Rescue services and border units keep asking us for something that takes supplies up a bad track with nobody on board. I want a four-wheeled electric cargo carrier with a flat deck, driven by radio. It carries 1,000 kg on three standard 1,200 x 1,000 mm pallets in one layer. Fully loaded it should do 20 km/h on the level, climb 15 % all day and 40 % for a short burst, and cover 35 km of rough track on a charge. It needs 240 mm under it and has to turn round between walls 13 m apart. If the radio, the power or anything in the brakes fails, it must stop by itself and hold its load on that 40 % slope. A dead one must still be towable, loaded.

It travels on customers' trailers, so stay within 3.75 m long and 1.9 m wide over everything, and under 1.4 t empty. The deck can't be higher than 1.05 m, because people load it by hand. Their chargers are for 77 V packs, and we'll rate the drive at 14 kW. Use the common off-road wheel, so they can buy spares anywhere: 265/70 R15 on a 15 x 7J rim, six M12 x 1.5 studs on 139.7 mm, 106 mm centre bore. Electrics to IP65.

We'd build about 20 a year. Aim for €45,000 in parts and labour, and no more than €15,000 for tooling altogether. We have the usual vehicle builder's shops for fabrication, machining and paint, and suppliers within reach for castings, forgings, mouldings, gears, springs, rubber, heat treatment, plating and electronics.

---

## What a tonne on a bad track asks

I budget 1,200 kg empty, so 2,200 kg laden: 21.6 kN, or 5.4 kN a wheel. Rolling drag on rough ground is taken as 5 %.

- 15 % climb: 3.2 + 1.1 = 4.3 kN, which is 405 N m a wheel at 380 mm radius.
- 40 % climb: 8.0 + 1.0 = 9.0 kN, or 860 N m a wheel.
- Blow of 2 g on one wheel: 11 kN. Bump of 3 g: 16 kN.

## Pallets, tyres and packs compete for room

| Question | Chosen | Alternative | Why it loses |
|---|---|---|---|
| Pallets | crosswise, 3,000 mm in all | lengthwise | 3,600 + 60 for rails + 100 for the antenna + 10 for a stop button = 3,770 mm, over the limit |
| Deck | above the tyres, top at 925 mm | low, between them | 1,090 mm between tyres; a pallet needs 1,200 |
| Drive | a motor in each wheel | one motor, shafts to two live axles | a shaft at axle height (380 mm) crosses the packs, which fill 361 to 646 mm |
| Turning | steered front wheels | skid steering | 0.7 x 21.6 kN x 1.08 m / (4 x 0.685 m) x 0.38 m = 2.3 kN m a wheel, against a 1.0 peak |
| Springs | beam axles on coils | leaf springs | seen from above, the tyre at full lock leaves about 90 mm beside the nose; a 60 mm leaf with 20 mm free on each side needs 100 |
| Hull | welded flat plates | moulded shell | a mould this long would eat the tooling money |

The hull is therefore 566 mm wide between the left and right wheels, and widens between the axles. The stern repeats the bow, so many plates serve four places: as cut, turned over, and both again at the other end.

## Axles that swing and roll

Each beam axle has a spine and two diagonal arms that reach toward the hull's middle. A trunnion on the spine rolls in a yoke, 5° each way, and the yoke swings on the hull. The dampers' ends limit travel to 60 mm up and 70 mm down.

A rearward blow on one wheel gives 11 kN x 0.685 m = 7.5 kN m in the trunnion. Its journal is 90 mm with a 50 mm bore (64,700 mm³), so the stress is 116 MPa, about two fifths of S355's yield in a 120 mm bar (295 MPa). The 4 mm fillet at its shoulder raises that locally, so its fatigue life has to be worked out.

The yokes' hinges and the kingpins share one pivot: cap, shim, seal and 32206 taper roller bearing, eight times over.

The coils give 132 N/mm. Payload adds 2.45 kN a corner, so the deck sinks 19 mm. Polyurethane springs join in just beyond that.

## Torque, from motor to ground

| Axis | Needed | Given |
|---|---|---|
| Wheel, lasting | 405 N m | 120 x 4 x 0.97 = 465 N m; reducer rated 500 |
| Wheel, peak | 860 N m | 260 x 4 x 0.97 = 1,000 N m; reducer 1,200 |
| Steering, standing | 0.7 x 5.4 kN x 0.147 m = 0.55 kN m a wheel (0.147 m is √(280²/8 + 108²) mm, from the tyre's width and the kingpin's offset at the ground). Worst at full right lock, where the tie rod acts 174 mm from the left kingpin and 123 mm from the right: 0.55 x (1 + 174/123) = 1.3 at the left arm | 8 kN x 0.163 m there = 1.3 kN m, with no margin; the 12 kN peak gives 2.0 |
| Parking on 40 % | 8.0 kN | 4 x 900 N m / 0.38 m = 9.5 kN |

Each hub runs on two taper roller bearings, 30208 and 33205. The steering actuator stands on the beam, so axle travel does not steer the wheels.

Springs put the drum brakes on. An electric actuator holds them off through a master cylinder: 2,500 N on 15.9 mm is 126 bar. A leak, a dead supply or a stop order lets the pressure go. A hand pump on the hull's side releases the brakes for towing.

Two 76.8 V, 130 Ah packs hold 20 kWh. Laden, 35 km against 1.08 kN takes 10.5 kWh at the wheels, or 13 kWh from the packs at 80 % efficiency.

## Making twenty a year

| Pieces | Material | Process | What it asks of the shape |
|---|---|---|---|
| Hull plates, mostly 3 mm | S355 | laser, some folded, welded | flat facets |
| Deck frame and rail | S355 tube | sawn, welded | straight runs, mitred corners |
| Hatches and ribs | aluminium 5052, 6061 | laser, sawn, welded | light to lift: the middle plate is 11 kg, in steel 33 |
| Yokes, knuckles | S355 | milled from block | cutters reach every pocket |
| Spindles; hubs | 42CrMo4; C45 | turned, ground | round, bearing seats in line |
| Stator carriers; brake drums | A356; cast iron | sand cast, turned | simple cups; 80 a year bear a pattern |
| Roll bushes | phosphor bronze | turned | flange takes thrust |
| Coil springs | spring steel | coiled | closed ends |

The €15,000 tooling limit decides this table: apart from jigs, only the two castings need tooling. Motor kits, reducers, brakes, dampers, actuators, packs, controllers, rims and tyres are bought.

## Three lines to every wheel

Motor cable, sensor cable and brake hose leave the hull through sealed connectors and share a clip under its floor. At the front a second clip on the steering arm leads them between tyre and coil. The loops must be set at assembly, as a longer one can reach the tyre.

## Building and opening it

1. Weld the hull, then the deck frame and rail on it; grind the free edges under the hull blunt; paint; fit connectors, buttons and lamps.
2. Build each axle with yoke and dampers, the front one also with its steering, and hang it by two pivot caps and the upper damper bolts.
3. Build the wheel drives on the bench, screw them on from inboard and fit the wheels.
4. Lower packs, controllers and the equipment tray through the hatches; connect, bleed the brakes, close the hatches.

Three screwed hatches under the load give access. A drum comes off after its wheel, once the other wheels are chocked and the brakes are pumped free, with the motor still sealed behind its cover.

## Check against the brief

| Target | Verdict |
|---|---|
| 1,000 kg, three pallets | room met: 3,000 mm in 3,240 between the rails; deck load to be tested |
| 20 km/h | met by the motor's speed, 170 rpm or 24 km/h, and by power: 1.08 kN x 5.56 m/s = 6 kW of 14 |
| 15 % and 40 % climbs | met on torque; grip to be tested |
| 35 km | to be tested; 13 kWh by estimate, climbs not counted, of the 19 in a charge that ends at 95 % |
| 240 mm clearance | 266 mm under the kingpin screws before the tyres squash; to be tested laden |
| 13 m between walls | met: 11.0 to 11.6 m over the deck's corner |
| Stops and holds by itself | the brakes' holding force met with all four drums, missed with one lost (7.1 of 8.0 kN): each drum needs 1,500 N m, and a stronger actuator and hand pump. Springs, cylinder and linings have to be worked out with the brake's maker: at a friction of 0.4, 1,500 N m / 0.13 m / 0.4 = 29 kN puts 2.3 MPa on two linings of 24 x 260 mm, against 1.4 at 900 N m, and the drum has no room for wider ones. With a downhill drum lost, the uphill wheels grip 0.7 x (10.0 - 8.0 x 0.95 / 2.16) = 4.5 kN, the mass centre guessed 0.95 m up, and the other downhill drum adds 1,500 / 0.38 m = 3.9 kN: barely enough, so grip is to be tested, and other failures too. A lost radio signal must drop the receiver's stop output, which opens the brakes' dump valve through the safety relay: not yet shown by test. The stop from 20 km/h down that slope, with the drums' heat, has to be worked out and then tried |
| Towable laden | missed: the dead steering actuator locks the front wheels. It must unpin by hand from the axle beam (its other bolt also holds the tie rod) and be tied clear, with a tow bar that steers the wheels. A pin that takes the actuator's 12 kN without play, a place for the loose actuator at both locks, and the bar's hold on the steering arms have to be worked out; then to be tested, with the hand pump |
| 3.75 x 1.9 m | met with the wheels straight, as on a trailer: 3,410 mm from the front stop button to the antenna, 1,710 over the right stop button; at full lock the tyres reach about 1,900 |
| Under 1.4 t | to be weighed; 1.2 t by estimate |
| Deck under 1.05 m | met: 925 mm, and 1,045 mm over the rail |
| 77 V, 14 kW | met: 76.8 V, 4 x 3.5 kW |
| Standard wheel | met: 265/70 R15 on 15 x 7J, six M12 x 1.5 studs on 139.7 mm, 106 mm bore |
| IP65 | to be tested |
| €45,000; €15,000 tooling | not costed: parts, labour, jigs and the two castings' patterns have to be priced before release; flat plates, repeated pieces, shared pivots and bought units serve it |

Trade-offs I accept:

- The laden deck leans about 7° per g sideways, by estimate. Full lock at 20 km/h gives 0.75 g (5.56² / 4.2 m / 9.81) and may tip it, so the control program, which isn't in the model, has to cap speed by steering angle, and steering angle by speed, to stay within 0.3 g: 12 km/h at full lock (3.33² / 4.2 m / 9.81 = 0.27 g), and no bend tighter than 10.5 m at 20 km/h. A tilt test must still prove the 0.3 g.
- Rated torque holds only to about 10 km/h, so long climbs are slow.
- The wheel lines pass about 20 mm from the tyres, by estimate. That stays open: measure the gap at both locks through full swing and roll, and move the clips if a tyre can touch.
- Some plate edges under the hull would stay as cut and make service there a job for gloves, so they are ground blunt by hand before paint.
- The antenna stands behind the rail and meets a wall first in reverse. It still needs a guard bar, as losing it cuts the radio.
- Each side and each end has one stop button. With none at the front or right, the radio would be the only quick stop there; the front one adds 10 mm to the length. Those at the front, right and rear stand 10 mm out from the deck, where a branch or wall can press them; the carrier then stands until somebody comes to release the button and reset it. Collars that keep branches off and let a hand in have yet to be drawn.

## Brakes and steering to redraw first

The stronger drums, with their actuator and hand pump, and the tow release, with its bar, aren't in the model that follows. Both hold up its release, and so do the tilt test and the pricing.

design.py (build123d, millimetres) builds the pieces and their assembly, and ends with product, the parts list, where each made piece names the folder of its shop programs. Its other words: bodies: what moves as one, the first standing still; joins: how the copies of a body hold; joints: a tree, each at 0 in the pose drawn; stops: copies that meet at the end of a range; loops: pins that close a linkage; couples: gears, screws, belts and cables; rolls: how it runs on the floor; springs: their two ends; cables: drawn only; order: each copy with the way it comes from, and how far; show: about six seconds of the product at work; along: threaded on before the wire is fixed; bends: pressed aside as the other moves; carries: the load of its use; yearly: how many are made in a year; spec: the ratings, loads, sizes and flows of such a product; drives: what moves each axis; tools: tool points with their payload. Part 1 of 5:

FILE: design.py
"""Four-wheeled electric cargo carrier: a faceted hull under a flat deck, two sprung beam axles, a motor in each wheel.

x runs across to the vehicle's left, y to the rear, z up. Hull sizes are those of the front left quarter, on the plates' inner faces.
"""

import math

from build123d import *


def sin(degrees):
    return math.sin(math.radians(degrees))


def cos(degrees):
    return math.cos(math.radians(degrees))


def tan(degrees):
    return math.tan(math.radians(degrees))


# ---- Deck and rail
DECK_WIDTH, DECK_LENGTH, DECK_TOP, SKIN = 1700, 3300, 925, 3
EDGE_BREAK, SMALL_HOLE = 0.5, 40  # plates too long to tumble have their free edges broken; fittings cover the small holes
TUBE_HIGH, EDGE_WIDE, EDGE_WALL = 50, 30, 2
BEAM_WIDE, BEAM_WALL = 50, 4  # tubes under the deck
CORNER_CUT, CORNER_ANGLE = 180, 16
POST_D, POST_WALL, POST_HIGH, POST_PITCH = 30, 2, 70, 500
LONG_BEAM_X, HEADER_X = 480, 265
FRAME_TOP = DECK_TOP - SKIN
FRAME_BOTTOM = FRAME_TOP - TUBE_HIGH
EDGE_X, EDGE_Y = (DECK_WIDTH - EDGE_WIDE) / 2, (DECK_LENGTH - EDGE_WIDE) / 2
SIDE_HALF, END_HALF = EDGE_Y - CORNER_CUT * tan(CORNER_ANGLE), EDGE_X - CORNER_CUT
POST_STATIONS = [k * POST_PITCH for k in range(-3, 4)]
SKIN_SEAM = 2 * POST_PITCH  # welded and ground flush over a crossmember
MID_WELL = (2 * LONG_BEAM_X - BEAM_WIDE, 2 * POST_PITCH - BEAM_WIDE)  # hatches lie under the load
END_WELL, END_WELL_Y = (2 * HEADER_X - BEAM_WIDE, POST_PITCH - BEAM_WIDE), 1.5 * POST_PITCH
HATCH, HATCH_GAP, HATCH_SCREW_INSET = 5, 1.5, 13
LEDGE, LEDGE_WIDE, GASKET, GASKET_SQUEEZED, GASKET_WIDE, RIVET_HOLE = 5, 32, 3, 2, 11, 9
LEDGE_TOP = DECK_TOP - HATCH - GASKET_SQUEEZED
TOW_EYE_Y, TOW_EYE = 1410, 12
HATCH_RIB, HATCH_RAIL, RIB_CLEAR, RIB_PITCH = (50, 50, 4), (25, 50, 3), 4, 230  # aluminium tubes under the hatches
PULL, PULL_WALL, PULL_FLANGE, PULL_BAR = (110, 70, 30), 3, 8, 10  # flush handles in the hatches
MID_PULLS, END_PULLS = [(280, 115), (-280, -115)], [(115, 0)]
TAB, TAB_DROP, TAB_LAP, SIDE_STOP_Y, END_STOP_X = 60, 32, 36, 1400, 600  # stop buttons at the deck's edge
ANTENNA_BRACKET, ANTENNA_OUT = 6, 50  # behind the rear rail

# ---- Hull
PLATE, LID, WALL, FOLD_R = 3, 2, 6, 6  # thicknesses
BELLY_Z, WAIST_Z, HULL_TOP = 311, 657, FRAME_BOTTOM - LID
FLOOR_UNDER = WAIST_Z - PLATE
BELLY_X, TUB_X, TUB_SIDE_Y = 530, 700, 345
TUB_END_Y = 450
NOSE_X, CHIN_Y, CHIN_Z = 280, 1145, 412
SPONSON_LOW, SPONSON_HIGH = (767, -690, WAIST_Z), (804, -732, HULL_TOP)
ARCH_ANGLE = 20  # the sponson's end falls back from the steered tyre
RIDGE_Y, BOW_SWEEP, BOW_RAKE = 1385, 14, 14.5
BAND_LOW_Z, BAND_CORNER_X, BOW_CORNER_X, KEEL_Y = 594, 146, 246, 1185
FLARE_X, FLARE_Z = 444, 776  # the tyre passes 20 off at full lock, roll and bump together
SKIRT = [(-1120, CHIN_Z), (-1120, 500), (-1020, 505), (-1010, WAIST_Z)]  # its notch clears the axle
BULKHEAD_Y, NOSE_BULKHEAD_Y = 497, 2 * POST_PITCH
LENS_TOP, LENS_HIGH, LENS_LONG, LENS_SLANT, LENS_GAP, LENS_SEGMENTS = 13, 44, 132, 12, 4, 5
WINDOW, WINDOW_X = (120, 32), 70
WAIST_STRIP, NOSE_STRIP_LONG, STEM_STRIP, CHINE_STRIP = 12, 400, 20, 22  # strips along the hull's seams
HANGER, HANGER_WIDE, HANGER_AT, CLIP_Z = 4, 36, (200, 895), 566  # holds a wheel's three lines
CLIP_BORE, CLIP_WALL, CLIP_WIDE, CLIP_LEGS, CLIP_SCREW_OFF = 25, 2.8, 15, 2, 24

# ---- Wheels
TRACK, WHEELBASE, TYRE_R, TYRE_HALF = 1370, 2160, 380, 140
TREAD_DEEP, TREAD_PITCHES, CROWN_HALF = 14, 40, 59
RIM_R, RIM_FLANGE_R, RIM_HALF, RIM_WELL_R, RIM_WALL = 190, 208, 100, 168, 4  # 15 x 7J
BEAD_R = RIM_R - 4  # the bead is stretched onto its seat
VENT_CIRCLE, VENT_D, VENTS, VALVE_R = 286, 18, 12, 176
STUD_CIRCLE, STUDS, PILOT_D = 139.7, 6, 106  # six studs M12 x 1.5 on 139.7, centre bore 106
STUD_PHASE = 50
AXLE_Y, WHEEL_X = WHEELBASE / 2, TRACK / 2

# ---- Wheel drive: a sealed motor and reducer
MOUNT_A, CARRIER_A, FLANGE_A = -95, -87, -71
CARRIER_D, CARRIER_END, GROOVE_FROM, GROOVE_PITCH, GROOVES, GROOVE_WIDE, FIN_HIGH = 294, -29, -89, 9, 5, 5, 6
STATOR_BORE, STATOR_D, STATOR_YOKE, MAGNET_BORE, MAGNET_D = 228, 274, 5.5, 212, 226
STACK_FROM, STACK_TO, WINDING_OVER = -81, -35, 5
BELL_BORE, BELL_MOUTH, BELL_BACK, BELL_FACE, BELL_PILOT_D, BELL_CIRCLE, GUIDE_PLAY = 202, -85, -69, -64, 60, 76, 0.2
RATIO, REDUCER_D, REDUCER_FACE, REDUCER_CIRCLE, INPUT_D, OUTPUT_D, OUTPUT_FROM = 4, 198, -27.5, 176, 90, 138, -53
COVER_FACE, COVER_CIRCLE, COVER_SCREWS, COVER_SPIGOT, COVER_RING, RING_GROOVE = -24, 284, 16, 5.5, (270, 2), (1.55, 2.7)
BRAKE_SEAT_A, BRAKE_SEAT_D, SEAL_BOSS_A, SEAL_BOSS_D = -22, 208, -14, 140
DRUM_D, DRUM_BORE, DRUM_MOUTH, DRUM_FACE = 274, 260, -18, 13
HUB_BACK, HUB_FLANGE_FROM, HUB_FACE, DISC_FACE, HUB_NOSE = -37, -4, 8, 19, 36
HUB_BARREL_D, HUB_FLANGE_D, HUB_BORE, HUB_NOSE_D, HUB_CAP_D, HUB_CAP_TOP = 110, 168, 44, 62, 44, 62
HUB_CAP_SPIGOT, HUB_CAP_PLAY, CAP_RING, CAP_GROOVE, CAP_GROOVE_FROM, CAP_DETENT = 5, 0.08, (49.5, 1.5), (1.1, 2), 32.2, 0.15  # the cap's O-ring, its groove, and the recess in the hub that it snaps into
DRIVE_PIN, DRIVE_PIN_SUNK, DRIVE_PIN_CIRCLE, DRIVE_PINS, DRIVE_PIN_PLAY = (8, 20), 12, 95, 6, 0.2
SPINDLE_FLANGE_D, SPINDLE_NECK_D, SPINDLE_PILOT_D, SPINDLE_PILOT_LONG, PILOT_DEEP, SPINDLE_END = 154, 48, 60, 14, 7, 50
SPINDLE_NUT = (20, 32, 9.6)  # thread, outside, height
# Taper roller bearings: bore, outside, width, cone, cup, corner radius; the rollers' diameter, number, lean, apex and distance from it
BIG_BEARING = (40, 80, 19.75, 18, 16, 1.5, 9.4, 17, 11.992, -131.026, 144.387)  # 30208
SMALL_BEARING, RACE_ANGLE = (25, 52, 22, 22, 18, 1, 6.3, 16, 11.921, -80.846, 93.196), 13.856  # 33205
PIVOT_BEARING = (30, 62, 21.25, 20, 17, 1, 7.5, 16, 11.927, -98.243, 111.295)  # 32206
INNER_CONE_A, OUTER_CUP_A = -39, 12
INNER_CUP_A, OUTER_CONE_A = INNER_CONE_A + BIG_BEARING[2], OUTER_CUP_A + SMALL_BEARING[2]
SMALL_SEAT, BIG_SEAT, SMALL_PIN, BIG_PIN = SMALL_BEARING[1] - 0.03, BIG_BEARING[1] - 0.04, SMALL_BEARING[0] - 0.014, BIG_BEARING[0] - 0.016  # N7, and g6 for the hub's standing cones
HUB_SEAL, PIVOT_SEAL = (HUB_BARREL_D, 130, 12), (40, 62, 7)
MOUNT_HOLES, FLANGE_KEEPERS = [(x * 55, y * 36) for x in (1, -1) for y in (1, -1)], [(0, 60), (0, -60)]
KEEPER_HOLES = [(side * 70 * cos(STUD_PHASE + 30), side * 70 * sin(STUD_PHASE + 30)) for side in (1, -1)]
PULLER_HOLES = [(side * 70 * cos(STUD_PHASE + 90), side * 70 * sin(STUD_PHASE + 90)) for side in (1, -1)]
PHASE_R, LEAD_R, HEAD_R, HEAD_ANGLE, HEAD_HIGH, HEAD_EAR, HEAD_EAR_Y = 122, 87, 89, 25, 14, 4, 15
MOTOR_BOX_D, MOTOR_BOX_HIGH, MOTOR_PLUG_OUT, ENCODER_RING = 44, 46, 42, 3
SOCKET_SWIVEL = (20, 0)  # front, rear: a steered motor's socket points to the clip on its arm
MOUNT_THICK, KNUCKLE_GRIP, BRAKE_PLATE, SHOE_FROM, SHOE_WIDE = 18, 38, 3, -17.5, 24
CYLINDER_R, BRAKE_SPRING_Y, BRAKE_SPRING_OVER, PIPE_D, PORT_OUT = 107, 89.5, 6.5, 4.75, 16
PORTS = [(way * 14, CARRIER_D / 2 + 6.5) for way in (1, -1)]  # the brake's two pipes: the lower takes the hose, the upper the bleed screw

# ---- Axles and suspension
# A blow of 2 g on one laden wheel (11 kN x 685 = 7.5 kN m) gives 110 MPa in the spine, 115 in the trunnion and 33 kN on a swing bearing that bears 63
AXLE_TUBE, AXLE_WALL, SPINE_WIDE, ARM_TUBE, ARM_WALL = 60, 8, 120, 50, 4
ARM_FOOT_X, ARM_ANGLE = 435, 39
SWING_Y, BUMP, DROOP, ROLL = 560, 60, 70, 5
SWING_ARM = AXLE_Y - SWING_Y
SWING_UP, SWING_DOWN = (round(math.degrees(math.asin(rise / SWING_ARM)), 1) for rise in (BUMP, DROOP))
YOKE_HALF, YOKE_BACK, YOKE_FRONT, YOKE_HIGH, YOKE_END_HIGH, YOKE_BLEND = 150, -45, 95, 124, 84, 40
YOKE_DEEP = YOKE_FRONT - YOKE_BACK
TRUNNION_D, TRUNNION_BORE, TRUNNION_FILLET, BUSH_D, BUSH_LONG, BUSH_FLANGE, THRUST_D, THRUST_WASHER = 90, 50, 4, 100, 45, 5, 120, 8
COLLAR, TRUNNION_NUT = 16, (80, 105, 22)  # thread, outside, height
STOP_PLATE, STOP_PLATE_SIZE, STOP_PIN_X, STOP_PIN_D, STOP_PIN_LONG, STOP_PIN_SUNK = 20, (290, 144), 100, 30, 93, 50
COLLAR_Y = SWING_Y + YOKE_FRONT + BUSH_FLANGE
SPINE_Y = COLLAR_Y + COLLAR + STOP_PLATE
SWING_LUG_LOW, SWING_LUG_R, SWING_LUG_TOP = 320, 52, 110
JIG_HOLE, JIG_HOLES = 6.6, [(75, 0), (0, 85)]  # hold a swing lug for welding and boring
BRIDGE, BRIDGE_DEEP, BRIDGE_Z = 8, 80, 470

# ---- Pivots: kingpins and swing hinges share caps, shims, bearings and seals
# A bump of 3 g on one laden wheel gives 34 kN on the lower kingpin bearing, which bears 63, and 135 MPa in the knuckle's jaw
BOSS_HALF, BOSS_R, BOSS_FLAT, BOSS_BORE = 68, 39, 45, 50
JAW, JAW_GAP, JAW_R, SHIM = 20, 2, 48, 1
CAP_D, CAP_THICK, CAP_CIRCLE, CAP_SCREW = 94, 8, 70, 12
CONE_SUNK, PIVOT_SEAT = 8, PIVOT_BEARING[1] - 0.03
PIN_RING, PIN_RING_BACK = (26.5, 2), 5  # an O-ring near the pin's tip
CUP_SUNK = CONE_SUNK + PIVOT_BEARING[2]
CAP_PILOT = CONE_SUNK + JAW_GAP + JAW + SHIM
CAP_HOLES = [(CAP_CIRCLE / 2 * cos(a), CAP_CIRCLE / 2 * sin(a)) for a in (45, 135, 225, 315)]
DOWEL_HOLES, JACKING_HOLES = [(way * CAP_CIRCLE / 2, 0) for way in (1, -1)], [(0, way * CAP_CIRCLE / 2) for way in (1, -1)]
DOWEL_D, DOWEL_LONG, DOWEL_SLIP, DOWEL_PRESS = 12, 40, 0.04, 0.02
JAW_IN, JAW_OUT = BOSS_HALF + JAW_GAP, BOSS_HALF + JAW_GAP + JAW

# ---- Steering
KINGPIN_X, KINGPIN_LEAN, LOCK_INNER, LOCK_OUTER = 530, 7, 30, 25.7
KNUCKLE_HALF, KNUCKLE_BACK, KNUCKLE_FLARE, CHEEK, THROAT, THROAT_HALF, THROAT_R = 68, 74, 40, 14, 42, 43, 4
KNUCKLE_FACE = WHEEL_X + MOUNT_A - KINGPIN_X
LOCK_STOP, LOCK_STOP_ANGLE = 20, LOCK_INNER + 1
STEER_ARM, STEER_ARM_THICK, STEER_ARM_TIP_R, ACKERMANN = 180, 20, 24, 14
STEER_ARM_TIP = (-STEER_ARM * sin(ACKERMANN), STEER_ARM * cos(ACKERMANN))
STEER_ARM_LOW = JAW_OUT + SHIM + CAP_THICK
DOWEL_SUNK = 14
LEAD_TAB_AT, LEAD_TAB_WIDE, LEAD_TAB_HIGH, LEAD_TAB_TURN, LEAD_DIP = (2, 96), 30, 40, 40, 55  # a clip on each arm leads the wheel's lines between tyre and coil
ROD_END_BALL, ROD_END_WIDE, ROD_END_EYE, ROD_END_LONG, ROD_END_SHOWS, JAM_NUT = 28.58, 21, 42, 66, 38, 8
SPACER, SPACER_D, SPACER_FOOT_D, BALL_BOLT_FIT, BALL_BOLT_THREAD = 6, 21, 32, 16.03, 38
TIE_ROD_D, TIE_ROD_BORE, TIE_ROD_TAPPED = 25, 14, 36
ACTUATOR_POST_X, ACTUATOR_POST_D, POST_BORED, POST_TAPPED, ACTUATOR_END = 170, 50, 12, 52, 500

# ---- Coil-over dampers
# The coil gives 132 N/mm, so 1000 kg sink the deck by 19. From 20 on the helper adds 200 N/mm: the damper's end takes 3.8 g laden, and the laden deck leans 7 degrees a g.
# A soft tender spring, shut under the hull's weight, keeps the coil seated in droop
DAMPER_X = (370, 450)  # front, rear
DAMPER_LUG, DAMPER_LUG_FOOT, DAMPER_LUG_HIGH, DAMPER_BALL_WIDE = 8, 48, 45, 32
DAMPER_LOW = (AXLE_Y, TYRE_R + AXLE_TUBE / 2 + DAMPER_LUG_HIGH)
DAMPER_HIGH = (2 * POST_PITCH, FRAME_BOTTOM - DAMPER_LUG_HIGH)
DAMPER_D, DAMPER_BORE, DAMPER_ROD_D, DAMPER_FOOT, DAMPER_TOP, PISTON, EYE_NECK = 46, 36, 16, 36, 190, 12, 36
SPRING_D, SPRING_WIRE, SPRING_COILS, SPRING_FREE = 108, 16, 6.5, 270
TENDER_FOOT, TENDER_SHUT, TENDER_D, COUPLER = 66, 14, 100, 4
SPRING_FOOT = TENDER_FOOT + TENDER_SHUT + COUPLER
SEAT_D, SEAT_THICK, SEAT_PILOT_D, HELPER_D, HELPER_LONG = 110, 8, 74, 50, 118


def damper_length(swing):
    """From eye to eye, with the axle swung up by so many degrees."""
    out, up = DAMPER_LOW[0] - SWING_Y, DAMPER_LOW[1] - TYRE_R
    return math.dist((SWING_Y + out * cos(swing) - up * sin(swing), TYRE_R + out * sin(swing) + up * cos(swing)), DAMPER_HIGH)


DAMPER_LONG = damper_length(0)
DAMPER_IN, DAMPER_OUT = DAMPER_LONG - damper_length(SWING_UP), damper_length(-SWING_DOWN) - DAMPER_LONG
SPRING_TOP = DAMPER_LONG - EYE_NECK - SEAT_THICK
SPRING_FITTED = SPRING_TOP - SPRING_FOOT

# ---- Load
PALLET, PALLET_BOARD, PALLET_BOARD_WIDE, PALLET_BLOCK = (1200, 1000), 22, 115, 100
PALLET_HIGH, TALL_PALLET_HIGH, FRONT_BOARDS, PALLET_BOARDS = 166, 192, 6, 7
PALLET_PLACES, TALL_PALLET_PLACE = [(42, -1050), (25, 1100)], (25, -20)

# ---- Equipment inside the hull
RAIL_XS, RAIL_LEG, RAIL_WALL, RAIL_SNIPE = (135, 275), 50, 5, 35
BATTERY, BATTERY_FOOT, BATTERY_BOLT_Y, BATTERY_POST_Z = (340, 750, 285), 6, 390, 200
BATTERY_X, BATTERY_Z = (sum(RAIL_XS) - RAIL_LEG) / 2, BELLY_Z + RAIL_LEG
BATTERY_HOLES = [(x - RAIL_LEG / 2 - BATTERY_X, y) for x in RAIL_XS for y in (-BATTERY_BOLT_Y, BATTERY_BOLT_Y)]
BATTERY_POSTS = {"plus": -250, "data": -40, "minus": 250}
DRAIN_Y, DRAIN_D, DRAIN_HOLE, DRAIN_HIGH = 300, 44, 32, 9
TRAY, TRAY_HALF, TRAY_LIP, TRAY_LEDGE_Y = 4, (330, 440), 25, 410
TRAY_STUDS = [(x * 295, y * 426) for x in (1, -1) for y in (1, -1)]
TRAY_TOP = WAIST_Z + TRAY
FOOT, FOOT_OUT, SOCKET_HIGH = 3, 10, 14  # feet and sockets of the boxed units
CONTROLLER, CONTROLLER_AT = (170, 180, 62), (105, 675)
CONTROLLER_STUDS = [(x * 70, y * 100) for x in (1, -1) for y in (1, -1)]
FLOOR_STUDS = [(side * CONTROLLER_AT[0] + x, y - CONTROLLER_AT[1]) for side in (1, -1) for x, y in CONTROLLER_STUDS] + [(x, y) for x, y in TRAY_STUDS if y < 0]
CONTROLLER_SOCKETS = {"plus": (-50, 60, 20), "minus": (0, 60, 20), "can": (50, 60, 14), "phases": (0, -55, 30), "encoder": (50, -55, 14)}
# Every line ends in a plug or union on each side of the hull's skin. Thread: flats, and the nut's flats and height
COUPLINGS = {12: (14, 15, 2.8), 25: (29, 30, 3.5), 32: (36, 36, 4)}
COUPLING_FLANGE, COUPLING_THREAD, COUPLING_OUT, COUPLING_IN = 4, 8, 16, 20
FLOOR_HOLES = {"phases": (95, HANGER_AT[1], 32), "encoder": (140, 865, 12), "brake": (105, 845, 12)}
STEERING_HOLE = (0, 900, 25)
BOW_LEAD_X, BOW_LEAD_Z, STOP_X, STOP_Z = 60, 842, 330, 805
BOW_HOLES = [(BOW_LEAD_X, BOW_LEAD_Z), (STOP_X, STOP_Z)]  # leads to the camera and a stop button
STERN_HOLES = [*BOW_HOLES, (-STOP_X, STOP_Z), (-BOW_LEAD_X, BOW_LEAD_Z)]  # and to a second button and the antenna
HULL_VENT_AT, HULL_VENT, HULL_VENT_HEAD = (120, STOP_Z), 32, (46, 16)  # the stern's breather: place, thread, and its head's diameter and height
PANEL_SEAL, PANEL_SEAL_SQUEEZED = 1.5, 1.2
SERVICE_HOLES, SERVICE_Z = {"isolator": (-250, 40), "pump": (-120, 40), "stop": (0, 22), "reset": (120, 22), "inlet": (250, 40)}, 765  # y, thread
CAMERA_Y, CAMERA_SCREW_X, PUMP_LONG = 3 * POST_PITCH, 32, 100
BILGE_AT = (405, -130)
# Boxed units on the tray: size, place, and their sockets (x, y, diameter)
UNITS = {
    "Converter": ((190, 130, 60), (90, -335), {"plus": (-70, 45, 14), "minus": (-40, 45, 14), "out": (-70, -40, 18), "buffer": (-40, -40, 18)}),
    "Buffer battery": ((110, 170, 95), (-110, -300), {"out": (0, -40, 18)}),
    "Distribution box": ((150, 70, 40), (-90, -130), {name: (-62 + 25 * (k % 6), -18 + 36 * (k // 6), 16) for k, name in enumerate(
        ["converter", "charge", "steering", "controller 2", "controller 1", "battery 1", "battery 2", "brake", "board", "controller 3", "controller 4", "relay"])}),
    "Fuse holder": ((76, 130, 36), (270, -165), {"in": (-16, -45, 24), "out": (-16, 20, 24), "converter": (22, -45, 14), "charge": (22, -10, 14), "precharge": (22, 25, 14)}),
    "Precharge unit": ((70, 46, 30), (140, -130), {"in": (22, -11, 12), "out": (0, -11, 12), "coil": (-22, -11, 12), "relay": (-11, 11, 12), "contactor": (11, 11, 12)}),
    "Charge relay": ((100, 60, 45), (245, 250), {name: (-36 + 24 * (k % 4), -15 + 30 * (k // 4), 14) for k, name in enumerate(
        ["converter", "minus", "plus", "inlet plus", "supply", "relay", "pilot", "inlet minus"])}),
    "Steering relay": ((70, 45, 45), (-255, -375), {"in": (22, 0, 16), "out": (-22, 0, 16), "coil": (0, 0, 12)}),
    "Safety relay": ((110, 65, 90), (240, 375), {name: (-40 + 20 * (k % 5), -21 + 21 * (k // 5), 12) for k, name in enumerate(
        ["board", "supply", "coil 1", "coil 2", "charge", "radio", "brake", "steering", "reset", "stop 4", "stop 1", "stop 2", "stop 3"])}),
    "Radio receiver": ((100, 70, 35), (95, 370), {name: (-36 + 36 * (k % 3), -20 + 40 * (k // 3), 12) for k, name in enumerate(["board", "camera 1", "navigation", "relay", "camera 2", "antenna"])}),
    "Navigation unit": ((70, 60, 30), (100, 240), {"board": (-20, 0, 12), "antenna": (20, 0, 12)}),
}
CONTACTOR_D, CONTACTOR_HIGH, CONTACTOR_X, CONTACTOR_POST, BUS_YS = 66, 66, 250, 18, (-20, 110)
CONTACTOR_SOCKETS = {"in": (16, -12, 20), "second": (16, 12, 20), "third": (-4, 24, 12), "coil": (-2, -25, 9)}
BUS_HIGH, BUS_WIDE, BUS_THICK, BUS_END_X, BUS_TAP_XS = 75, 30, 8, -60, (190, 150, 110, 70, 30)
LUG_PALM, LUG_OFF, LUG_HIGH, LIMITER_HIGH = 2.5, 22, 26, 50
BOARD, BOARD_AT, BOARD_THICK, BOARD_STANDOFF = (150, 100), (-90, 300), 1.6, 12
BOARD_HOLES = [(x * 69, y * 44) for x in (1, 0, -1) for y in (1, -1)]
BOARD_PLUGS = {"supply": (-44, -1), "front lamps": (-14, -1), "bilge": (12, -1), "precharge": (38, -1), "rear lamps": (-46, 1), "relay": (-20, 1), "radio": (16, 1), "navigation": (44, 1)}  # x, and which edge
GUARD, GUARD_HALF, GUARD_HIGH, GUARD_FOOT, GUARD_SCREW = 1.5, (82, 55), 48, 24, 14
LED_BOARD, LED_HOLE_X, LED_PLUG_X, PLUG_HIGH = (116, 28), 53, 32, 6
LENS_FACE, LENS_SPIGOT, LENS_POCKET = 3, 12, (96, 24)
BRAKE_AT, BRAKE_BRACKET, BRAKE_BRACKET_SIZE, BRAKE_AXIS_Z, BRAKE_EAR_X, BRAKE_STROKE = (-262, 0), 5, (104, 110, 80), 55, 38, 30
BRAKE_FEET = [(x * 20, y * 30) for x in (1, -1) for y in (1, -1)]
MASTER_BORE, BRAKE_TIE_D, BRAKE_TIE_TAPPED = 15.9, 16, 18
BRAKE_PORTS, PUMP_PORT, MASTER_LONG, DUMP_VALVE = [(x, y) for y in (130, 155) for x in (11, -11)], (0, 114), 170, 36
ROD_TIP, ROD_JAM_NUT, ROD_COUPLER, ROD_ENGAGED = -10 - BRAKE_STROKE, 5, (24, 40, 9), 15  # the coupler's diameter, body and neck

# ---- Shapes that several pieces share
ON = (Align.CENTER, Align.CENTER, Align.MIN)
UNDER = (Align.CENTER, Align.CENTER, Align.MAX)
ALONG_X, ALONG_Y = (0, 90, 0), (-90, 0, 0)


def outline(corners, plane=Plane.XY):
    with BuildSketch(plane) as sketch:
        Polygon(*corners, align=None)
    return sketch.sketch


def broken(profile):
    """A half section's corners (r, z); a third number chamfers that corner."""
    corners = []
    for before, here, after in zip([profile[-1], *profile], profile, [*profile[1:], profile[0]]):
        if len(here) == 2:
            corners.append(here)
            continue
        for other in (before, after):
            share = here[2] / math.dist(here[:2], other[:2])
            corners.append((here[0] + (other[0] - here[0]) * share, here[1] + (other[1] - here[1]) * share))
    return corners


def half_section(profile):
    return outline(broken(profile), Plane.XZ)


def turned(profile):
    with BuildPart() as piece:
        revolve(half_section(profile), Axis.Z)
    return piece.part


def ring(bore, outside, high):
    with BuildPart() as piece:
        Cylinder(outside / 2, high, align=ON)
        Hole(bore / 2)
    return piece.part


def inset(corners, by):
    """An anticlockwise outline whose edges (by number) are moved inward."""
    points = [Vector(*c) for c in corners]
    ways = [(b - a).normalized() for a, b in zip(points, points[1:] + points[:1])]
    starts = [p + Vector(-w.Y, w.X) * by.get(k, 0) for k, (p, w) in enumerate(zip(points, ways))]
    moved = [starts[k] + ways[k] * ((starts[k - 1] - starts[k]).cross(ways[k - 1]).Z / ways[k].cross(ways[k - 1]).Z) for k in range(len(points))]
    return [(p.X, p.Y) for p in moved]


def both_sides(half):
    """An outline from its left half, which runs anticlockwise."""
    return half + [(-x, *rest) for x, *rest in reversed(half) if x]


def facet_plane(corners):
    """The inner face of a plate whose corners run anticlockwise, seen from outside."""
    first, second, last = Vector(corners[0]), Vector(corners[1]), Vector(corners[-1])
    return Plane(first, second - first, (second - first).cross(last - first))


def laid_flat(corners, by=None):
    plane = facet_plane(corners)
    return inset([tuple(plane.to_local_coords(Vector(c)))[:2] for c in corners], by or {})


def plate(corners, thickness=PLATE, holes=()):
    """A flat plate with round holes (x, y, diameter)."""
    with BuildPart() as piece:
        with BuildSketch():
            Polygon(*corners, align=None)
            for x, y, d in holes:
                with Locations((x, y)):
                    Circle(d / 2, mode=Mode.SUBTRACT)
        extrude(amount=thickness)
    return piece.part


def cut_edges(sheet, *levels):
    """The edges of a flat plate's outline and windows at these heights."""
    return ShapeList(edge for z in levels for edge in sheet.edges().filter_by_position(Axis.Z, z - 0.01, z + 0.01) if edge.length > SMALL_HOLE * math.pi or not edge.is_closed)


def off_seam(edges, y):
    """Without those in the butt welds at plus and minus y."""
    return edges.filter_by(lambda edge: abs(abs(edge.center().Y) - y) > 0.01)


def folded(facets, thickness=PLATE, radius=FOLD_R, holes=()):
    """A sheet folded along the edges that its facets share, with the first facet in XY; holes are (plane, diameter) in the facets' frame."""
    home, planes = facet_plane(facets[0]).location.inverse(), [facet_plane(f) for f in facets]
    edges = [[{tuple(a), tuple(b)} for a, b in zip(f, f[1:] + f[:1])] for f in facets]
    folds, setbacks = [], [{} for _ in facets]
    for child in range(1, len(facets)):
        parent, k = next((p, k) for p in range(child) for k, edge in enumerate(edges[p]) if edge in edges[child])
        j, angle = edges[child].index(edges[parent][k]), planes[parent].z_dir.get_angle(planes[child].z_dir)
        inward = (Vector(facets[child][(j + 2) % len(facets[child])]) - planes[parent].origin).dot(planes[parent].z_dir) < 0
        reach = radius if inward else radius + thickness
        setbacks[parent][k] = setbacks[child][j] = reach * tan(angle / 2)
        folds.append((parent, k, child, j, angle if inward else -angle, reach if inward else -reach))
    flats = [laid_flat(f, by) for f, by in zip(facets, setbacks)]
    with BuildPart() as sheet:
        for plane, flat in zip(planes, flats):
            extrude(outline(flat, Plane(home * plane.location)), thickness)
        for parent, k, child, j, angle, reach in folds:
            ends = [[(home * planes[f].location * Pos(flats[f][(e + i) % len(flats[f])])).position for i in (0, 1)] for f, e in ((parent, k), (child, j))]
            start, way, up = ends[0][0], (ends[0][1] - ends[0][0]).normalized(), Plane(home * planes[parent].location).z_dir
            near, far = max(0, (ends[1][1] - start).dot(way)), min((ends[0][1] - start).dot(way), (ends[1][0] - start).dot(way))
            edge = outline([(near, 0), (far, 0), (far, thickness), (near, thickness)], Plane(start, way, way.cross(up)))
            revolve(edge, Axis(start - up * reach, way * math.copysign(1, angle)), abs(angle))
        for plane, d in holes:
            with Locations(home * plane.location):
                Cylinder(d / 2, 2 * thickness + 2, mode=Mode.SUBTRACT)
    return sheet.part


def box_tube(wide, high, wall, length, start=0, end=0):
    """Rectangular tube along x about its middle, with both ends mitred."""
    with BuildPart() as tube:
        with BuildSketch(Plane.YZ):
            RectangleRounded(wide, high, 1.5 * wall)
            RectangleRounded(wide - 2 * wall, high - 2 * wall, 0.5 * wall, mode=Mode.SUBTRACT)
        extrude(amount=length / 2 + wide, both=True)
        cuts = [(way * length / 2 + tan(mitre) * y, y) for way, mitre in ((1, end), (-1, start)) for y in (-way * 0.6 * wide, way * 0.6 * wide)]
        extrude(outline(cuts), high, both=True, mode=Mode.INTERSECT)
    return tube.part


# ---- Corners of the hull's facets
def bow_y(x, z):
    """The raked, swept plane of the bow."""
    return -RIDGE_Y + x * tan(BOW_SWEEP) - (z - WAIST_Z) * tan(BOW_RAKE)


def on_bow(x, z):
    return (x, bow_y(x, z), z)


def mirrored(corners):
    return [(-x, y, z) for x, y, z in reversed(corners)]


def met(a, b, corners):
    """Where the line from a to b meets a facet's plane."""
    plane, a, b = facet_plane(corners), Vector(a), Vector(b)
    return tuple(a + (b - a) * ((plane.origin - a).dot(plane.z_dir) / (b - a).dot(plane.z_dir)))


def arch(corner, x):
    return (x, corner[1] + (corner[0] - x) * tan(ARCH_ANGLE), corner[2])


KEEL_TIP, CHIN_LOW, CHIN_HIGH, CHIN_TOP = (0, -KEEL_Y, CHIN_Z), *((NOSE_X, -CHIN_Y, z) for z in (CHIN_Z, WAIST_Z, HULL_TOP))
RIDGE_LOW, RIDGE_MID, RIDGE_TOP = (on_bow(0, z) for z in (BAND_LOW_Z, WAIST_Z, HULL_TOP))
BOW_CORNER, FLARE_TIP = on_bow(BOW_CORNER_X, WAIST_Z), on_bow(FLARE_X, FLARE_Z)
BAND_CORNER = met(on_bow(BAND_CORNER_X, WAIST_Z), on_bow(BAND_CORNER_X, CHIN_Z), [KEEL_TIP, CHIN_LOW, RIDGE_LOW])
FLARE_TOP = met(RIDGE_TOP, on_bow(FLARE_X, HULL_TOP), [FLARE_TIP, CHIN_HIGH, CHIN_TOP])
TUB_END_X = NOSE_X + TUB_X - BELLY_X

BELLY = [(way * x, way * y, BELLY_Z) for way in (-1, 1) for x, y in ((BELLY_X, TUB_SIDE_Y), (BELLY_X, -TUB_SIDE_Y), (NOSE_X, -TUB_END_Y), (-NOSE_X, -TUB_END_Y))]
TUB_SIDE = [(BELLY_X, -TUB_SIDE_Y, BELLY_Z), (BELLY_X, TUB_SIDE_Y, BELLY_Z), (TUB_X, TUB_SIDE_Y, FLOOR_UNDER), (TUB_X, -TUB_SIDE_Y, FLOOR_UNDER)]
TUB_FACET = [(NOSE_X, -TUB_END_Y, BELLY_Z), TUB_SIDE[0], TUB_SIDE[3], (TUB_END_X, -TUB_END_Y, FLOOR_UNDER)]
TUB_WALL = [(-NOSE_X, -TUB_END_Y, BELLY_Z), TUB_FACET[0], TUB_FACET[3], (-TUB_END_X, -TUB_END_Y, FLOOR_UNDER)]
SPONSON_SIDE = [SPONSON_LOW, (SPONSON_LOW[0], -SPONSON_LOW[1], WAIST_Z), (SPONSON_HIGH[0], -SPONSON_HIGH[1], HULL_TOP), SPONSON_HIGH]
SPONSON_END = [arch(SPONSON_LOW, NOSE_X + PLATE), SPONSON_LOW, SPONSON_HIGH, arch(SPONSON_HIGH, NOSE_X + PLATE)]
NOSE_SIDE = [CHIN_LOW, *((NOSE_X, y, z) for y, z in SKIRT), (NOSE_X, -BULKHEAD_Y - PLATE, WAIST_Z), (NOSE_X, -BULKHEAD_Y - PLATE, HULL_TOP), CHIN_TOP]
CHIN = [CHIN_LOW, (-NOSE_X, -CHIN_Y, CHIN_Z), (-NOSE_X, -CHIN_Y, FLOOR_UNDER), (NOSE_X, -CHIN_Y, FLOOR_UNDER)]
LOWER_BOW = [KEEL_TIP, CHIN_LOW, BAND_CORNER, RIDGE_LOW]
FRONT_CHEEK, SIDE_CHEEK = [CHIN_LOW, BOW_CORNER, BAND_CORNER], [CHIN_LOW, CHIN_HIGH, BOW_CORNER]
LAMP_BAND = [BOW_CORNER, RIDGE_MID, RIDGE_LOW, BAND_CORNER]
FLARE = [BOW_CORNER, CHIN_HIGH, FLARE_TIP]
WING = [FLARE_TIP, CHIN_HIGH, CHIN_TOP, FLARE_TOP]
BOW = [RIDGE_MID, BOW_CORNER, FLARE_TIP, FLARE_TOP, RIDGE_TOP]
BOW_PLANE, SPONSON_PLANE = facet_plane(BOW), facet_plane(SPONSON_SIDE)
LENS_MIDDLE = BOW_PLANE.from_local_coords((WINDOW_X, -LENS_TOP - LENS_HIGH / 2))


def lying_on(facet, corners):
    """Corners in a facet's plane, moved to its outer face."""
    return [tuple(Vector(c) + facet_plane(facet).z_dir * PLATE) for c in corners]


def along(a, b, distance):
    return tuple(Vector(a) + (Vector(b) - Vector(a)).normalized() * distance)


def at_height(a, b, z):
    return along(a, b, math.dist(a, b) * (z - a[2]) / (b[2] - a[2]))


def closer(x0, x1):
    """Stands on the lid over the wheel arch, from tube to tube."""
    a, b = arch(SPONSON_HIGH, x0 + PLATE * sin(ARCH_ANGLE)), arch(SPONSON_HIGH, x1)
    return [(*a[:2], FRAME_BOTTOM), (*b[:2], FRAME_BOTTOM), (*b[:2], FRAME_TOP), (*a[:2], FRAME_TOP)]


ARCH_CLOSER, SHORT_CLOSER = closer(LONG_BEAM_X + BEAM_WIDE / 2, EDGE_X - EDGE_WIDE / 2), closer(HEADER_X + BEAM_WIDE / 2, LONG_BEAM_X - BEAM_WIDE / 2)
STRIP_Z = WAIST_Z - WAIST_STRIP
BAND_STRIP = lying_on(LAMP_BAND, [BOW_CORNER, RIDGE_MID, at_height(RIDGE_MID, RIDGE_LOW, STRIP_Z), at_height(BOW_CORNER, BAND_CORNER, STRIP_Z)])
CHEEK_STRIP = lying_on(SIDE_CHEEK, [at_height(corner, CHIN_LOW, z) for corner, z in ((CHIN_HIGH, WAIST_Z - 1), (BOW_CORNER, WAIST_Z - 1), (BOW_CORNER, STRIP_Z), (CHIN_HIGH, STRIP_Z))])
NOSE_STRIP = lying_on(NOSE_SIDE, [(NOSE_X, y - CHIN_Y, WAIST_Z + z) for y, z in ((WAIST_STRIP, 0), (NOSE_STRIP_LONG, 0), (NOSE_STRIP_LONG, WAIST_STRIP), (WAIST_STRIP, WAIST_STRIP))])
CHINE = lying_on(TUB_SIDE, [along(TUB_SIDE[a], TUB_SIDE[b], FOLD_R + up) for a, b, up in ((0, 3, 0), (1, 2, 0), (1, 2, CHINE_STRIP), (0, 3, CHINE_STRIP))])
STEM_OUT = facet_plane(LOWER_BOW).z_dir
STEM_RIDGE = [Vector(along(a, b, FOLD_R)) + Vector(0, STEM_OUT.Y, STEM_OUT.Z) * (PLATE / (1 - STEM_OUT.X ** 2)) for a, b in ((KEEL_TIP, RIDGE_LOW), (RIDGE_LOW, KEEL_TIP))]
STEM_ACROSS = (STEM_RIDGE[1] - STEM_RIDGE[0]).normalized().cross(STEM_OUT) * STEM_STRIP
STEM = [(0, *tuple(STEM_RIDGE[0])[1:]), tuple(STEM_RIDGE[0] + STEM_ACROSS), tuple(STEM_RIDGE[1] + STEM_ACROSS), (0, *tuple(STEM_RIDGE[1])[1:])]


def bow_seat(x, z):
    """A place on the bow's inner face, with its axis outward."""
    out = BOW_PLANE.z_dir
    return Plane((x, bow_y(abs(x), z), z), z_dir=(math.copysign(out.X, x), out.Y, out.Z))


def service_seat(y):
    share = (SERVICE_Z - WAIST_Z) / (HULL_TOP - WAIST_Z)
    return Plane((SPONSON_LOW[0] + share * (SPONSON_HIGH[0] - SPONSON_LOW[0]), y, SERVICE_Z), (0, 1, 0), SPONSON_PLANE.z_dir)


# ---- Hull: laser-cut plates, welded corner to corner. A flat plate turned over serves the other side
def make_belly():
    drains = [(Plane((0, y, BELLY_Z)), DRAIN_HOLE + 0.3) for y in (-DRAIN_Y, DRAIN_Y)]
    return folded([BELLY, TUB_SIDE, mirrored(TUB_SIDE)], holes=drains)


def make_tub_facet():
    return plate(laid_flat(TUB_FACET))


def make_tub_wall():
    return plate(laid_flat(TUB_WALL), WALL)


def make_floor():
    """Half of the plate at the hull's waist: under both sponsons and one end bay."""
    lap = 12
    half = [(NOSE_X, -CHIN_Y), arch(SPONSON_LOW, NOSE_X)[:2], SPONSON_LOW[:2], (SPONSON_LOW[0], 0), (TUB_X - lap, 0), (TUB_X - lap, lap - TUB_SIDE_Y), (TUB_END_X, -TRAY_LEDGE_Y)]
    lines = [(side * x, -y, d + 0.3) for x, y, d in FLOOR_HOLES.values() for side in (1, -1)]
    with BuildPart() as floor:
        add(plate(both_sides(half), holes=[*lines, (STEERING_HOLE[0], -STEERING_HOLE[1], STEERING_HOLE[2] + 0.3), *[(x, y, 6) for x, y in FLOOR_STUDS]]))
        over_tub = cut_edges(floor, 0, PLATE).filter_by_position(Axis.X, -TUB_X, TUB_X).filter_by_position(Axis.Y, -TUB_END_Y, 0)
        chamfer(over_tub, EDGE_BREAK)
    return floor.part


def make_sponson_side():
    return plate(laid_flat(SPONSON_SIDE))


def make_service_side():
    """The left sponson side, with holes for the isolator, the brakes' hand pump, a stop button, the reset button and the charge inlet."""
    spots = [(SPONSON_PLANE.to_local_coords(service_seat(y).origin), d) for y, d in SERVICE_HOLES.values()]
    return plate(laid_flat(SPONSON_SIDE), holes=[(p.X, p.Y, d + 0.3) for p, d in spots])


def make_sponson_end():
    return plate(laid_flat(SPONSON_END, {3: 1.2}))


def make_nose_side():
    return plate(laid_flat(NOSE_SIDE))


def make_chin():
    return plate(laid_flat(CHIN))


def make_keel():
    return plate(both_sides([KEEL_TIP[:2], CHIN_LOW[:2], (NOSE_X, 10 - CHIN_Y)]))


def make_lower_bow():
    return folded([LOWER_BOW, mirrored(LOWER_BOW)])


def make_front_cheek():
    return plate(laid_flat(FRONT_CHEEK))


def make_side_cheek():
    return plate(laid_flat(SIDE_CHEEK))


def make_lamp_band():
    with BuildPart() as band:
        with BuildSketch():
            Polygon(*laid_flat(LAMP_BAND), align=None)
            with Locations(facet_plane(LAMP_BAND).to_local_coords(LENS_MIDDLE)):
                RectangleRounded(*WINDOW, 4, mode=Mode.SUBTRACT)
        extrude(amount=PLATE)
    return band.part


def make_flare():
    return plate(laid_flat(FLARE, {0: 2.7}))


def make_wing():
    return plate(laid_flat(WING, {1: 2.2}))


def make_bow():
    return folded([BOW, mirrored(BOW)], holes=[(bow_seat(x, z), 12.3) for x, z in BOW_HOLES])


def make_stern():  # it has the bow's shape
    return folded([BOW, mirrored(BOW)], holes=[(bow_seat(x, z), 12.3) for x, z in STERN_HOLES] + [(bow_seat(*HULL_VENT_AT), HULL_VENT + 0.3)])


def make_band_strip():
    return plate(laid_flat(BAND_STRIP))


def make_cheek_strip():
    return plate(laid_flat(CHEEK_STRIP))


def make_nose_strip():
    with BuildPart() as strip:
        add(plate(laid_flat(NOSE_STRIP)))
        chamfer(cut_edges(strip, 0, PLATE), EDGE_BREAK)
    return strip.part


def make_chine_strip():
    with BuildPart() as strip:
        add(plate(laid_flat(CHINE)))
        chamfer(cut_edges(strip, PLATE), EDGE_BREAK)
    return strip.part


def make_stem_strip():
    return folded([STEM, mirrored(STEM)], radius=FOLD_R + PLATE)


def make_lid():
    """Half of the sheet that closes the hull under the deck frame. It is welded tight to tubes and closers all round; the bays above it are painted, and breathe, through its windows."""
    rim = [RIDGE_TOP[:2], FLARE_TOP[:2], CHIN_TOP[:2], arch(SPONSON_HIGH, NOSE_X)[:2], SPONSON_HIGH[:2], (SPONSON_HIGH[0], 0)]
    whole = both_sides(rim + [(MID_WELL[0] / 2, 0), (MID_WELL[0] / 2, -MID_WELL[1] / 2)])
    laps = {k % len(whole): -24 if k in (-5, 4) else -9 for k in range(-5, 5)}
    with BuildPart() as lid:
        with BuildSketch():
            Polygon(*inset(whole, laps), align=None)
            with Locations((0, BEAM_WIDE / 2 - CAMERA_Y - 8)):
                Rectangle(MID_WELL[0] + 16, END_WELL[1] + 8, align=(Align.CENTER, Align.MIN))
            with Locations((0, -END_WELL_Y)):
                RectangleRounded(*END_WELL, 5, mode=Mode.SUBTRACT)
            with Locations((0, -1190)):
                RectangleRounded(420, 240, 40, mode=Mode.SUBTRACT)
            for side in (1, -1):
                with Locations((side * 650, -POST_PITCH / 2)):
                    RectangleRounded(240, 390, 40, mode=Mode.SUBTRACT)
                for x, y, d in ((720, -610, 120), (420, -558, 44)):
                    with Locations((side * x, y)):
                        Circle(d / 2, mode=Mode.SUBTRACT)
        extrude(amount=LID)
        chamfer(off_seam(cut_edges(lid, 0, LID), 0), EDGE_BREAK)
    return lid.part


def make_arch_closer():
    return plate(laid_flat(ARCH_CLOSER))


def make_short_closer():
    return plate(laid_flat(SHORT_CLOSER))


def make_bulkhead():
    high = HULL_TOP - WAIST_Z
    with BuildPart() as bulkhead:
        with BuildSketch():
            Polygon(*both_sides([(SPONSON_LOW[0], 0), (SPONSON_HIGH[0], high)]), align=None)
            with Locations((0, high / 2)):
                RectangleRounded(2 * NOSE_X - 60, high - 50, 30, mode=Mode.SUBTRACT)
            with Locations(*[(x, high / 2) for x in (-620, -430, 430, 620)]):
                Circle(55, mode=Mode.SUBTRACT)
        extrude(amount=PLATE)
    return bulkhead.part


def make_nose_bulkhead():
    high = HULL_TOP - WAIST_Z
    with BuildPart() as bulkhead:
        with BuildSketch():
            with Locations((0, high / 2)):
                Rectangle(2 * NOSE_X, high)
                RectangleRounded(2 * NOSE_X - 80, high - 50, 30, mode=Mode.SUBTRACT)
        extrude(amount=PLATE)
    return bulkhead.part


def make_swing_lug():
    foot = SWING_Y - TUB_END_Y - WALL
    low, high = SWING_LUG_LOW - TYRE_R, FLOOR_UNDER - TYRE_R
    with BuildPart() as lug:
        with BuildSketch():
            Circle(SWING_LUG_R)
            Polygon((0, -SWING_LUG_R), (foot, low), (foot, high), (foot - SWING_LUG_TOP, high), (-SWING_LUG_R, 0), align=None)
            with Locations((foot - SWING_LUG_TOP / 2, 0.65 * high)):
                SlotOverall(120, 56, rotation=90, mode=Mode.SUBTRACT)
        extrude(amount=JAW)
        Hole(PIVOT_SEAL[0] / 2)
        with Locations(*CAP_HOLES):
            Hole(CAP_SCREW / 2)
        with Locations(*JIG_HOLES):
            Hole(JIG_HOLE / 2)
    return lug.part


def make_lug_bridge():
    """Boxes a pair of swing lugs in against side loads."""
    return plate(both_sides([(YOKE_HALF + JAW_GAP, -BRIDGE_DEEP), (YOKE_HALF + JAW_GAP, 0)]), BRIDGE)


def make_battery_rail():
    """Its ends are sniped, so that bilge water passes under them to the drains and the switch."""
    with BuildPart() as rail:
        corners = [(0, 0), (RAIL_LEG, 0), (RAIL_LEG, RAIL_WALL), (RAIL_WALL, RAIL_WALL), (RAIL_WALL, RAIL_LEG), (0, RAIL_LEG)]
        extrude(outline(corners, Plane.YZ), TUB_END_Y, both=True)
        extrude(outline(both_sides([(TUB_END_Y, 0), (TUB_END_Y - RAIL_LEG * tan(RAIL_SNIPE), RAIL_LEG)]), Plane.XZ), RAIL_LEG, both=True, mode=Mode.INTERSECT)
        with Locations(*[(x, RAIL_LEG / 2) for x in (-BATTERY_BOLT_Y, BATTERY_BOLT_Y)]):
            Hole(5.5)
    return rail.part


DRAIN_BOSS = [(10, -PLATE, 0.5), (DRAIN_HOLE / 2, -PLATE, 0.5), (DRAIN_HOLE / 2, 0), (DRAIN_D / 2, 0), (DRAIN_D / 2, DRAIN_HIGH, 1), (10, DRAIN_HIGH, 0.5)]


def make_drain_boss():  # tapped M20 x 1.5; its flange lies outside and its mouth is flush with the belly
    return turned(DRAIN_BOSS)


def make_tow_eye():
    with BuildPart() as eye:
        with BuildSketch():
            Polygon((-60, 0), (60, 0), (60, 10), (30, 68), (-30, 68), (-60, 10), align=None)
            fillet([v for v in vertices() if v.Y > 60], 30)
            with Locations((0, 34)):
                Circle(16, mode=Mode.SUBTRACT)
        extrude(amount=TOW_EYE)
    return eye.part


def make_lead_hanger():
    """Its origin is the clip's screw."""
    low, high = -CLIP_SCREW_OFF - 12, FLOOR_UNDER - CLIP_Z - CLIP_SCREW_OFF
    return plate(both_sides([(HANGER_WIDE / 2, low), (HANGER_WIDE / 2, high)]), HANGER, [(0, 0, 6.6)])


def make_button_tab():
    with BuildPart() as tab:
        with BuildSketch():
            Circle(TAB / 2)
            Rectangle(TAB, TAB_DROP + TAB_LAP, align=(Align.CENTER, Align.MIN))
            Circle(11.15, mode=Mode.SUBTRACT)
        extrude(amount=PLATE)
    return tab.part


def make_antenna_bracket():
    with BuildPart() as bracket:
        with BuildSketch():
            Circle(ANTENNA_OUT)
            Rectangle(2 * ANTENNA_OUT, ANTENNA_OUT, align=(Align.CENTER, Align.MAX))
            Circle(8.15, mode=Mode.SUBTRACT)
        extrude(amount=ANTENNA_BRACKET)
    return bracket.part

# ---- Deck: the edge frame and the rail are made of the same mitred tubes
SIDE_MITRE, END_MITRE = (90 - CORNER_ANGLE) / 2, CORNER_ANGLE / 2
SIDE_TUBE = (EDGE_WIDE, TUBE_HIGH, EDGE_WALL, 2 * SIDE_HALF, SIDE_MITRE, -SIDE_MITRE)
END_TUBE = (EDGE_WIDE, TUBE_HIGH, EDGE_WALL, 2 * END_HALF, END_MITRE, -END_MITRE)
CORNER_TUBE = (EDGE_WIDE, TUBE_HIGH, EDGE_WALL, CORNER_CUT / cos(CORNER_ANGLE), END_MITRE, -SIDE_MITRE)
LONG_BEAM, CROSSMEMBER, HEADER, OUTRIGGER = ((BEAM_WIDE, TUBE_HIGH, BEAM_WALL, length) for length in (DECK_LENGTH - 2 * EDGE_WIDE, MID_WELL[0], END_WELL[1], DECK_WIDTH / 2 - EDGE_WIDE - LONG_BEAM_X - BEAM_WIDE / 2))


def make_side_tube():
    return box_tube(*SIDE_TUBE)


def make_end_tube():
    return box_tube(*END_TUBE)


def make_corner_tube():
    return box_tube(*CORNER_TUBE)


def make_long_beam():
    return box_tube(*LONG_BEAM)


def make_crossmember():
    return box_tube(*CROSSMEMBER)


def make_camera_crossmember():
    with BuildPart() as member:
        add(box_tube(*CROSSMEMBER))
        with Locations(*[(x, 0, -TUBE_HIGH / 2) for x in (-CAMERA_SCREW_X, CAMERA_SCREW_X)]):
            Cylinder(2, 2 * BEAM_WALL, align=ON, mode=Mode.SUBTRACT)
    return member.part


def make_header():
    return box_tube(*HEADER)


def make_outrigger():
    return box_tube(*OUTRIGGER)


def make_post():
    return ring(POST_D - 2 * POST_WALL, POST_D, SKIN + POST_HIGH)


POSTS = [Rot(0, 0, turn) * place for turn in (0, 180) for place in [*[Pos(EDGE_X, y) for y in POST_STATIONS], Pos(0, -EDGE_Y) * Rot(0, 0, -90)]]  # x outward


def post_notches():
    """The posts stand on the edge frame, in notches of the skin."""
    with BuildSketch() as notches:
        with Locations(*[post * Pos(POST_D / 2, 0) for post in POSTS]):
            SlotCenterToCenter(POST_D, POST_D + 1)
    return notches.sketch


def make_middle_skin():
    with BuildPart() as skin:
        with BuildSketch():
            Rectangle(DECK_WIDTH, 2 * SKIN_SEAM)
            add(post_notches(), mode=Mode.SUBTRACT)
            RectangleRounded(*MID_WELL, 5, mode=Mode.SUBTRACT)
            with Locations((0, -END_WELL_Y), (0, END_WELL_Y)):
                RectangleRounded(*END_WELL, 5, mode=Mode.SUBTRACT)
        extrude(amount=SKIN)
        rim = skin.faces().sort_by(Axis.Z)[0].outer_wire().edges()
        chamfer(off_seam(rim + cut_edges(skin, SKIN), SKIN_SEAM), EDGE_BREAK)
    return skin.part


END_SKIN = inset(both_sides([(EDGE_X, SKIN_SEAM), (EDGE_X, SIDE_HALF), (END_HALF, EDGE_Y)]), {k: -EDGE_WIDE / 2 for k in range(5)})


def make_front_skin():  # the rear skin is the same plate
    with BuildPart() as skin:
        with BuildSketch():
            Polygon(*END_SKIN, align=None)
            add(post_notches(), mode=Mode.SUBTRACT)
        extrude(amount=SKIN)
        chamfer(off_seam(cut_edges(skin, 0, SKIN), SKIN_SEAM), EDGE_BREAK)
    return skin.part


def hatch_screws(well):
    """Screw places round a hatch, about a quarter of a metre apart."""
    x, y, count = well[0] / 2 - HATCH_SCREW_INSET, well[1] / 2 - HATCH_SCREW_INSET, round(well[0] / 240)
    corners = [(x, y), (-x, y), (-x, -y), (x, -y), (x, y)]
    return [(a[0] + (b[0] - a[0]) * k / count, a[1] + (b[1] - a[1]) * k / count) for a, b in zip(corners, corners[1:]) for k in range(count)]


def hatch_frame(well, gap, thickness, holes=()):
    with BuildPart() as frame:
        with BuildSketch():
            RectangleRounded(well[0] - 2 * gap, well[1] - 2 * gap, 5)
            RectangleRounded(well[0] - 2 * LEDGE_WIDE, well[1] - 2 * LEDGE_WIDE, 10, mode=Mode.SUBTRACT)
            for hole in holes:
                with Locations(hole):
                    Circle(RIVET_HOLE / 2, mode=Mode.SUBTRACT)
        extrude(amount=thickness)
    return frame.part


def hatch(well, pulls):
    with BuildPart() as cover:
        with BuildSketch():
            RectangleRounded(well[0] - 2 * HATCH_GAP, well[1] - 2 * HATCH_GAP, 5)
            with Locations(*pulls):
                RectangleRounded(PULL[0] + 0.6, PULL[1] + 0.6, 12.3, mode=Mode.SUBTRACT)
        extrude(amount=HATCH)
        chamfer(cut_edges(cover, 0, HATCH), EDGE_BREAK)
        with Locations(*[(x, y, HATCH) for x, y in hatch_screws(well)]):
            CounterSinkHole(3.3, 6.75, counter_sink_angle=90)  # ISO 10642 M6
    return cover.part


def make_middle_ledge():
    return hatch_frame(MID_WELL, 0.1, LEDGE, hatch_screws(MID_WELL))


def make_end_ledge():
    return hatch_frame(END_WELL, 0.1, LEDGE, hatch_screws(END_WELL))


def make_middle_gasket():  # it lies inboard of the screws
    return hatch_frame(MID_WELL, LEDGE_WIDE - GASKET_WIDE, GASKET)


def make_end_gasket():
    return hatch_frame(END_WELL, LEDGE_WIDE - GASKET_WIDE, GASKET)


def make_middle_hatch():
    return hatch(MID_WELL, MID_PULLS)


def make_end_hatch():
    return hatch(END_WELL, END_PULLS)


# Three ribs and two rails make a ladder under the middle hatch: the whole payload on one rib gives 145 MPa
RIB_INSET = LEDGE_WIDE + RIB_CLEAR
MIDDLE_RAIL, MIDDLE_RIB, END_RIB = (*HATCH_RAIL, MID_WELL[1] - 2 * RIB_INSET), (*HATCH_RIB, MID_WELL[0] - 2 * RIB_INSET - 2 * HATCH_RAIL[0]), (*HATCH_RIB, END_WELL[1] - 2 * RIB_INSET)


def make_hatch_rail():
    return box_tube(*MIDDLE_RAIL)


def make_middle_rib():
    return box_tube(*MIDDLE_RIB)


def make_end_rib():
    return box_tube(*END_RIB)


def make_hatch_pull():
    """A closed cup with a bar, flush with the hatch's top at z = 0."""
    with BuildPart() as pull:
        with BuildSketch():
            RectangleRounded(*PULL[:2], 12)
        extrude(amount=-PULL[2])
        with BuildSketch(Plane.XY.offset(-HATCH)):
            RectangleRounded(PULL[0] + 2 * PULL_FLANGE, PULL[1] + 2 * PULL_FLANGE, 12 + PULL_FLANGE)
        extrude(amount=-PULL_WALL)
        with BuildSketch():
            RectangleRounded(PULL[0] - 2 * PULL_WALL, PULL[1] - 2 * PULL_WALL, 12 - PULL_WALL)
        extrude(amount=PULL_WALL - PULL[2], mode=Mode.SUBTRACT)
        with Locations((0, 0, -PULL_BAR / 2 - 0.5)):
            Cylinder(PULL_BAR / 2, PULL[0] - PULL_WALL, rotation=ALONG_X)
    return pull.part


# ---- Axles
def kingpin(side):
    """A knuckle's frame: z up the kingpin, x outward."""
    return Pos(side * KINGPIN_X, -AXLE_Y, TYRE_R) * Rot(0, 0, 0 if side > 0 else 180) * Rot(0, -KINGPIN_LEAN, 0)


def arm_tip(side, height):
    """A point on the bolt at a steering arm's end, so high above the axle's middle."""
    return kingpin(side) * Pos(STEER_ARM_TIP[0], side * STEER_ARM_TIP[1], height)


BALL_OFF = SPACER + ROD_END_WIDE / 2
TIE_BALLS = [arm_tip(side, STEER_ARM_LOW - BALL_OFF) for side in (1, -1)]
ACTUATOR_TIP = arm_tip(1, STEER_ARM_LOW + STEER_ARM_THICK + BALL_OFF)
ARM_REACH = ARM_FOOT_X - SPINE_WIDE / 2
ACTUATOR_FOOT = Pos(-ACTUATOR_POST_X, -AXLE_Y, round(ACTUATOR_TIP.position.Z))
ACTUATOR_LONG = (ACTUATOR_TIP.position - ACTUATOR_FOOT.position).length
TIE_ROD_LONG = 2 * (TIE_BALLS[0].position.X - ROD_END_SHOWS)
ACTUATOR_POST_HIGH = ACTUATOR_FOOT.position.Z - BALL_OFF - TYRE_R - AXLE_TUBE / 2

FRONT_BEAM = (AXLE_TUBE, AXLE_TUBE, AXLE_WALL, 2 * (KINGPIN_X - BOSS_FLAT / cos(KINGPIN_LEAN)), KINGPIN_LEAN, -KINGPIN_LEAN)
REAR_BEAM = (AXLE_TUBE, AXLE_TUBE, AXLE_WALL, 2 * (WHEEL_X + MOUNT_A - MOUNT_THICK))
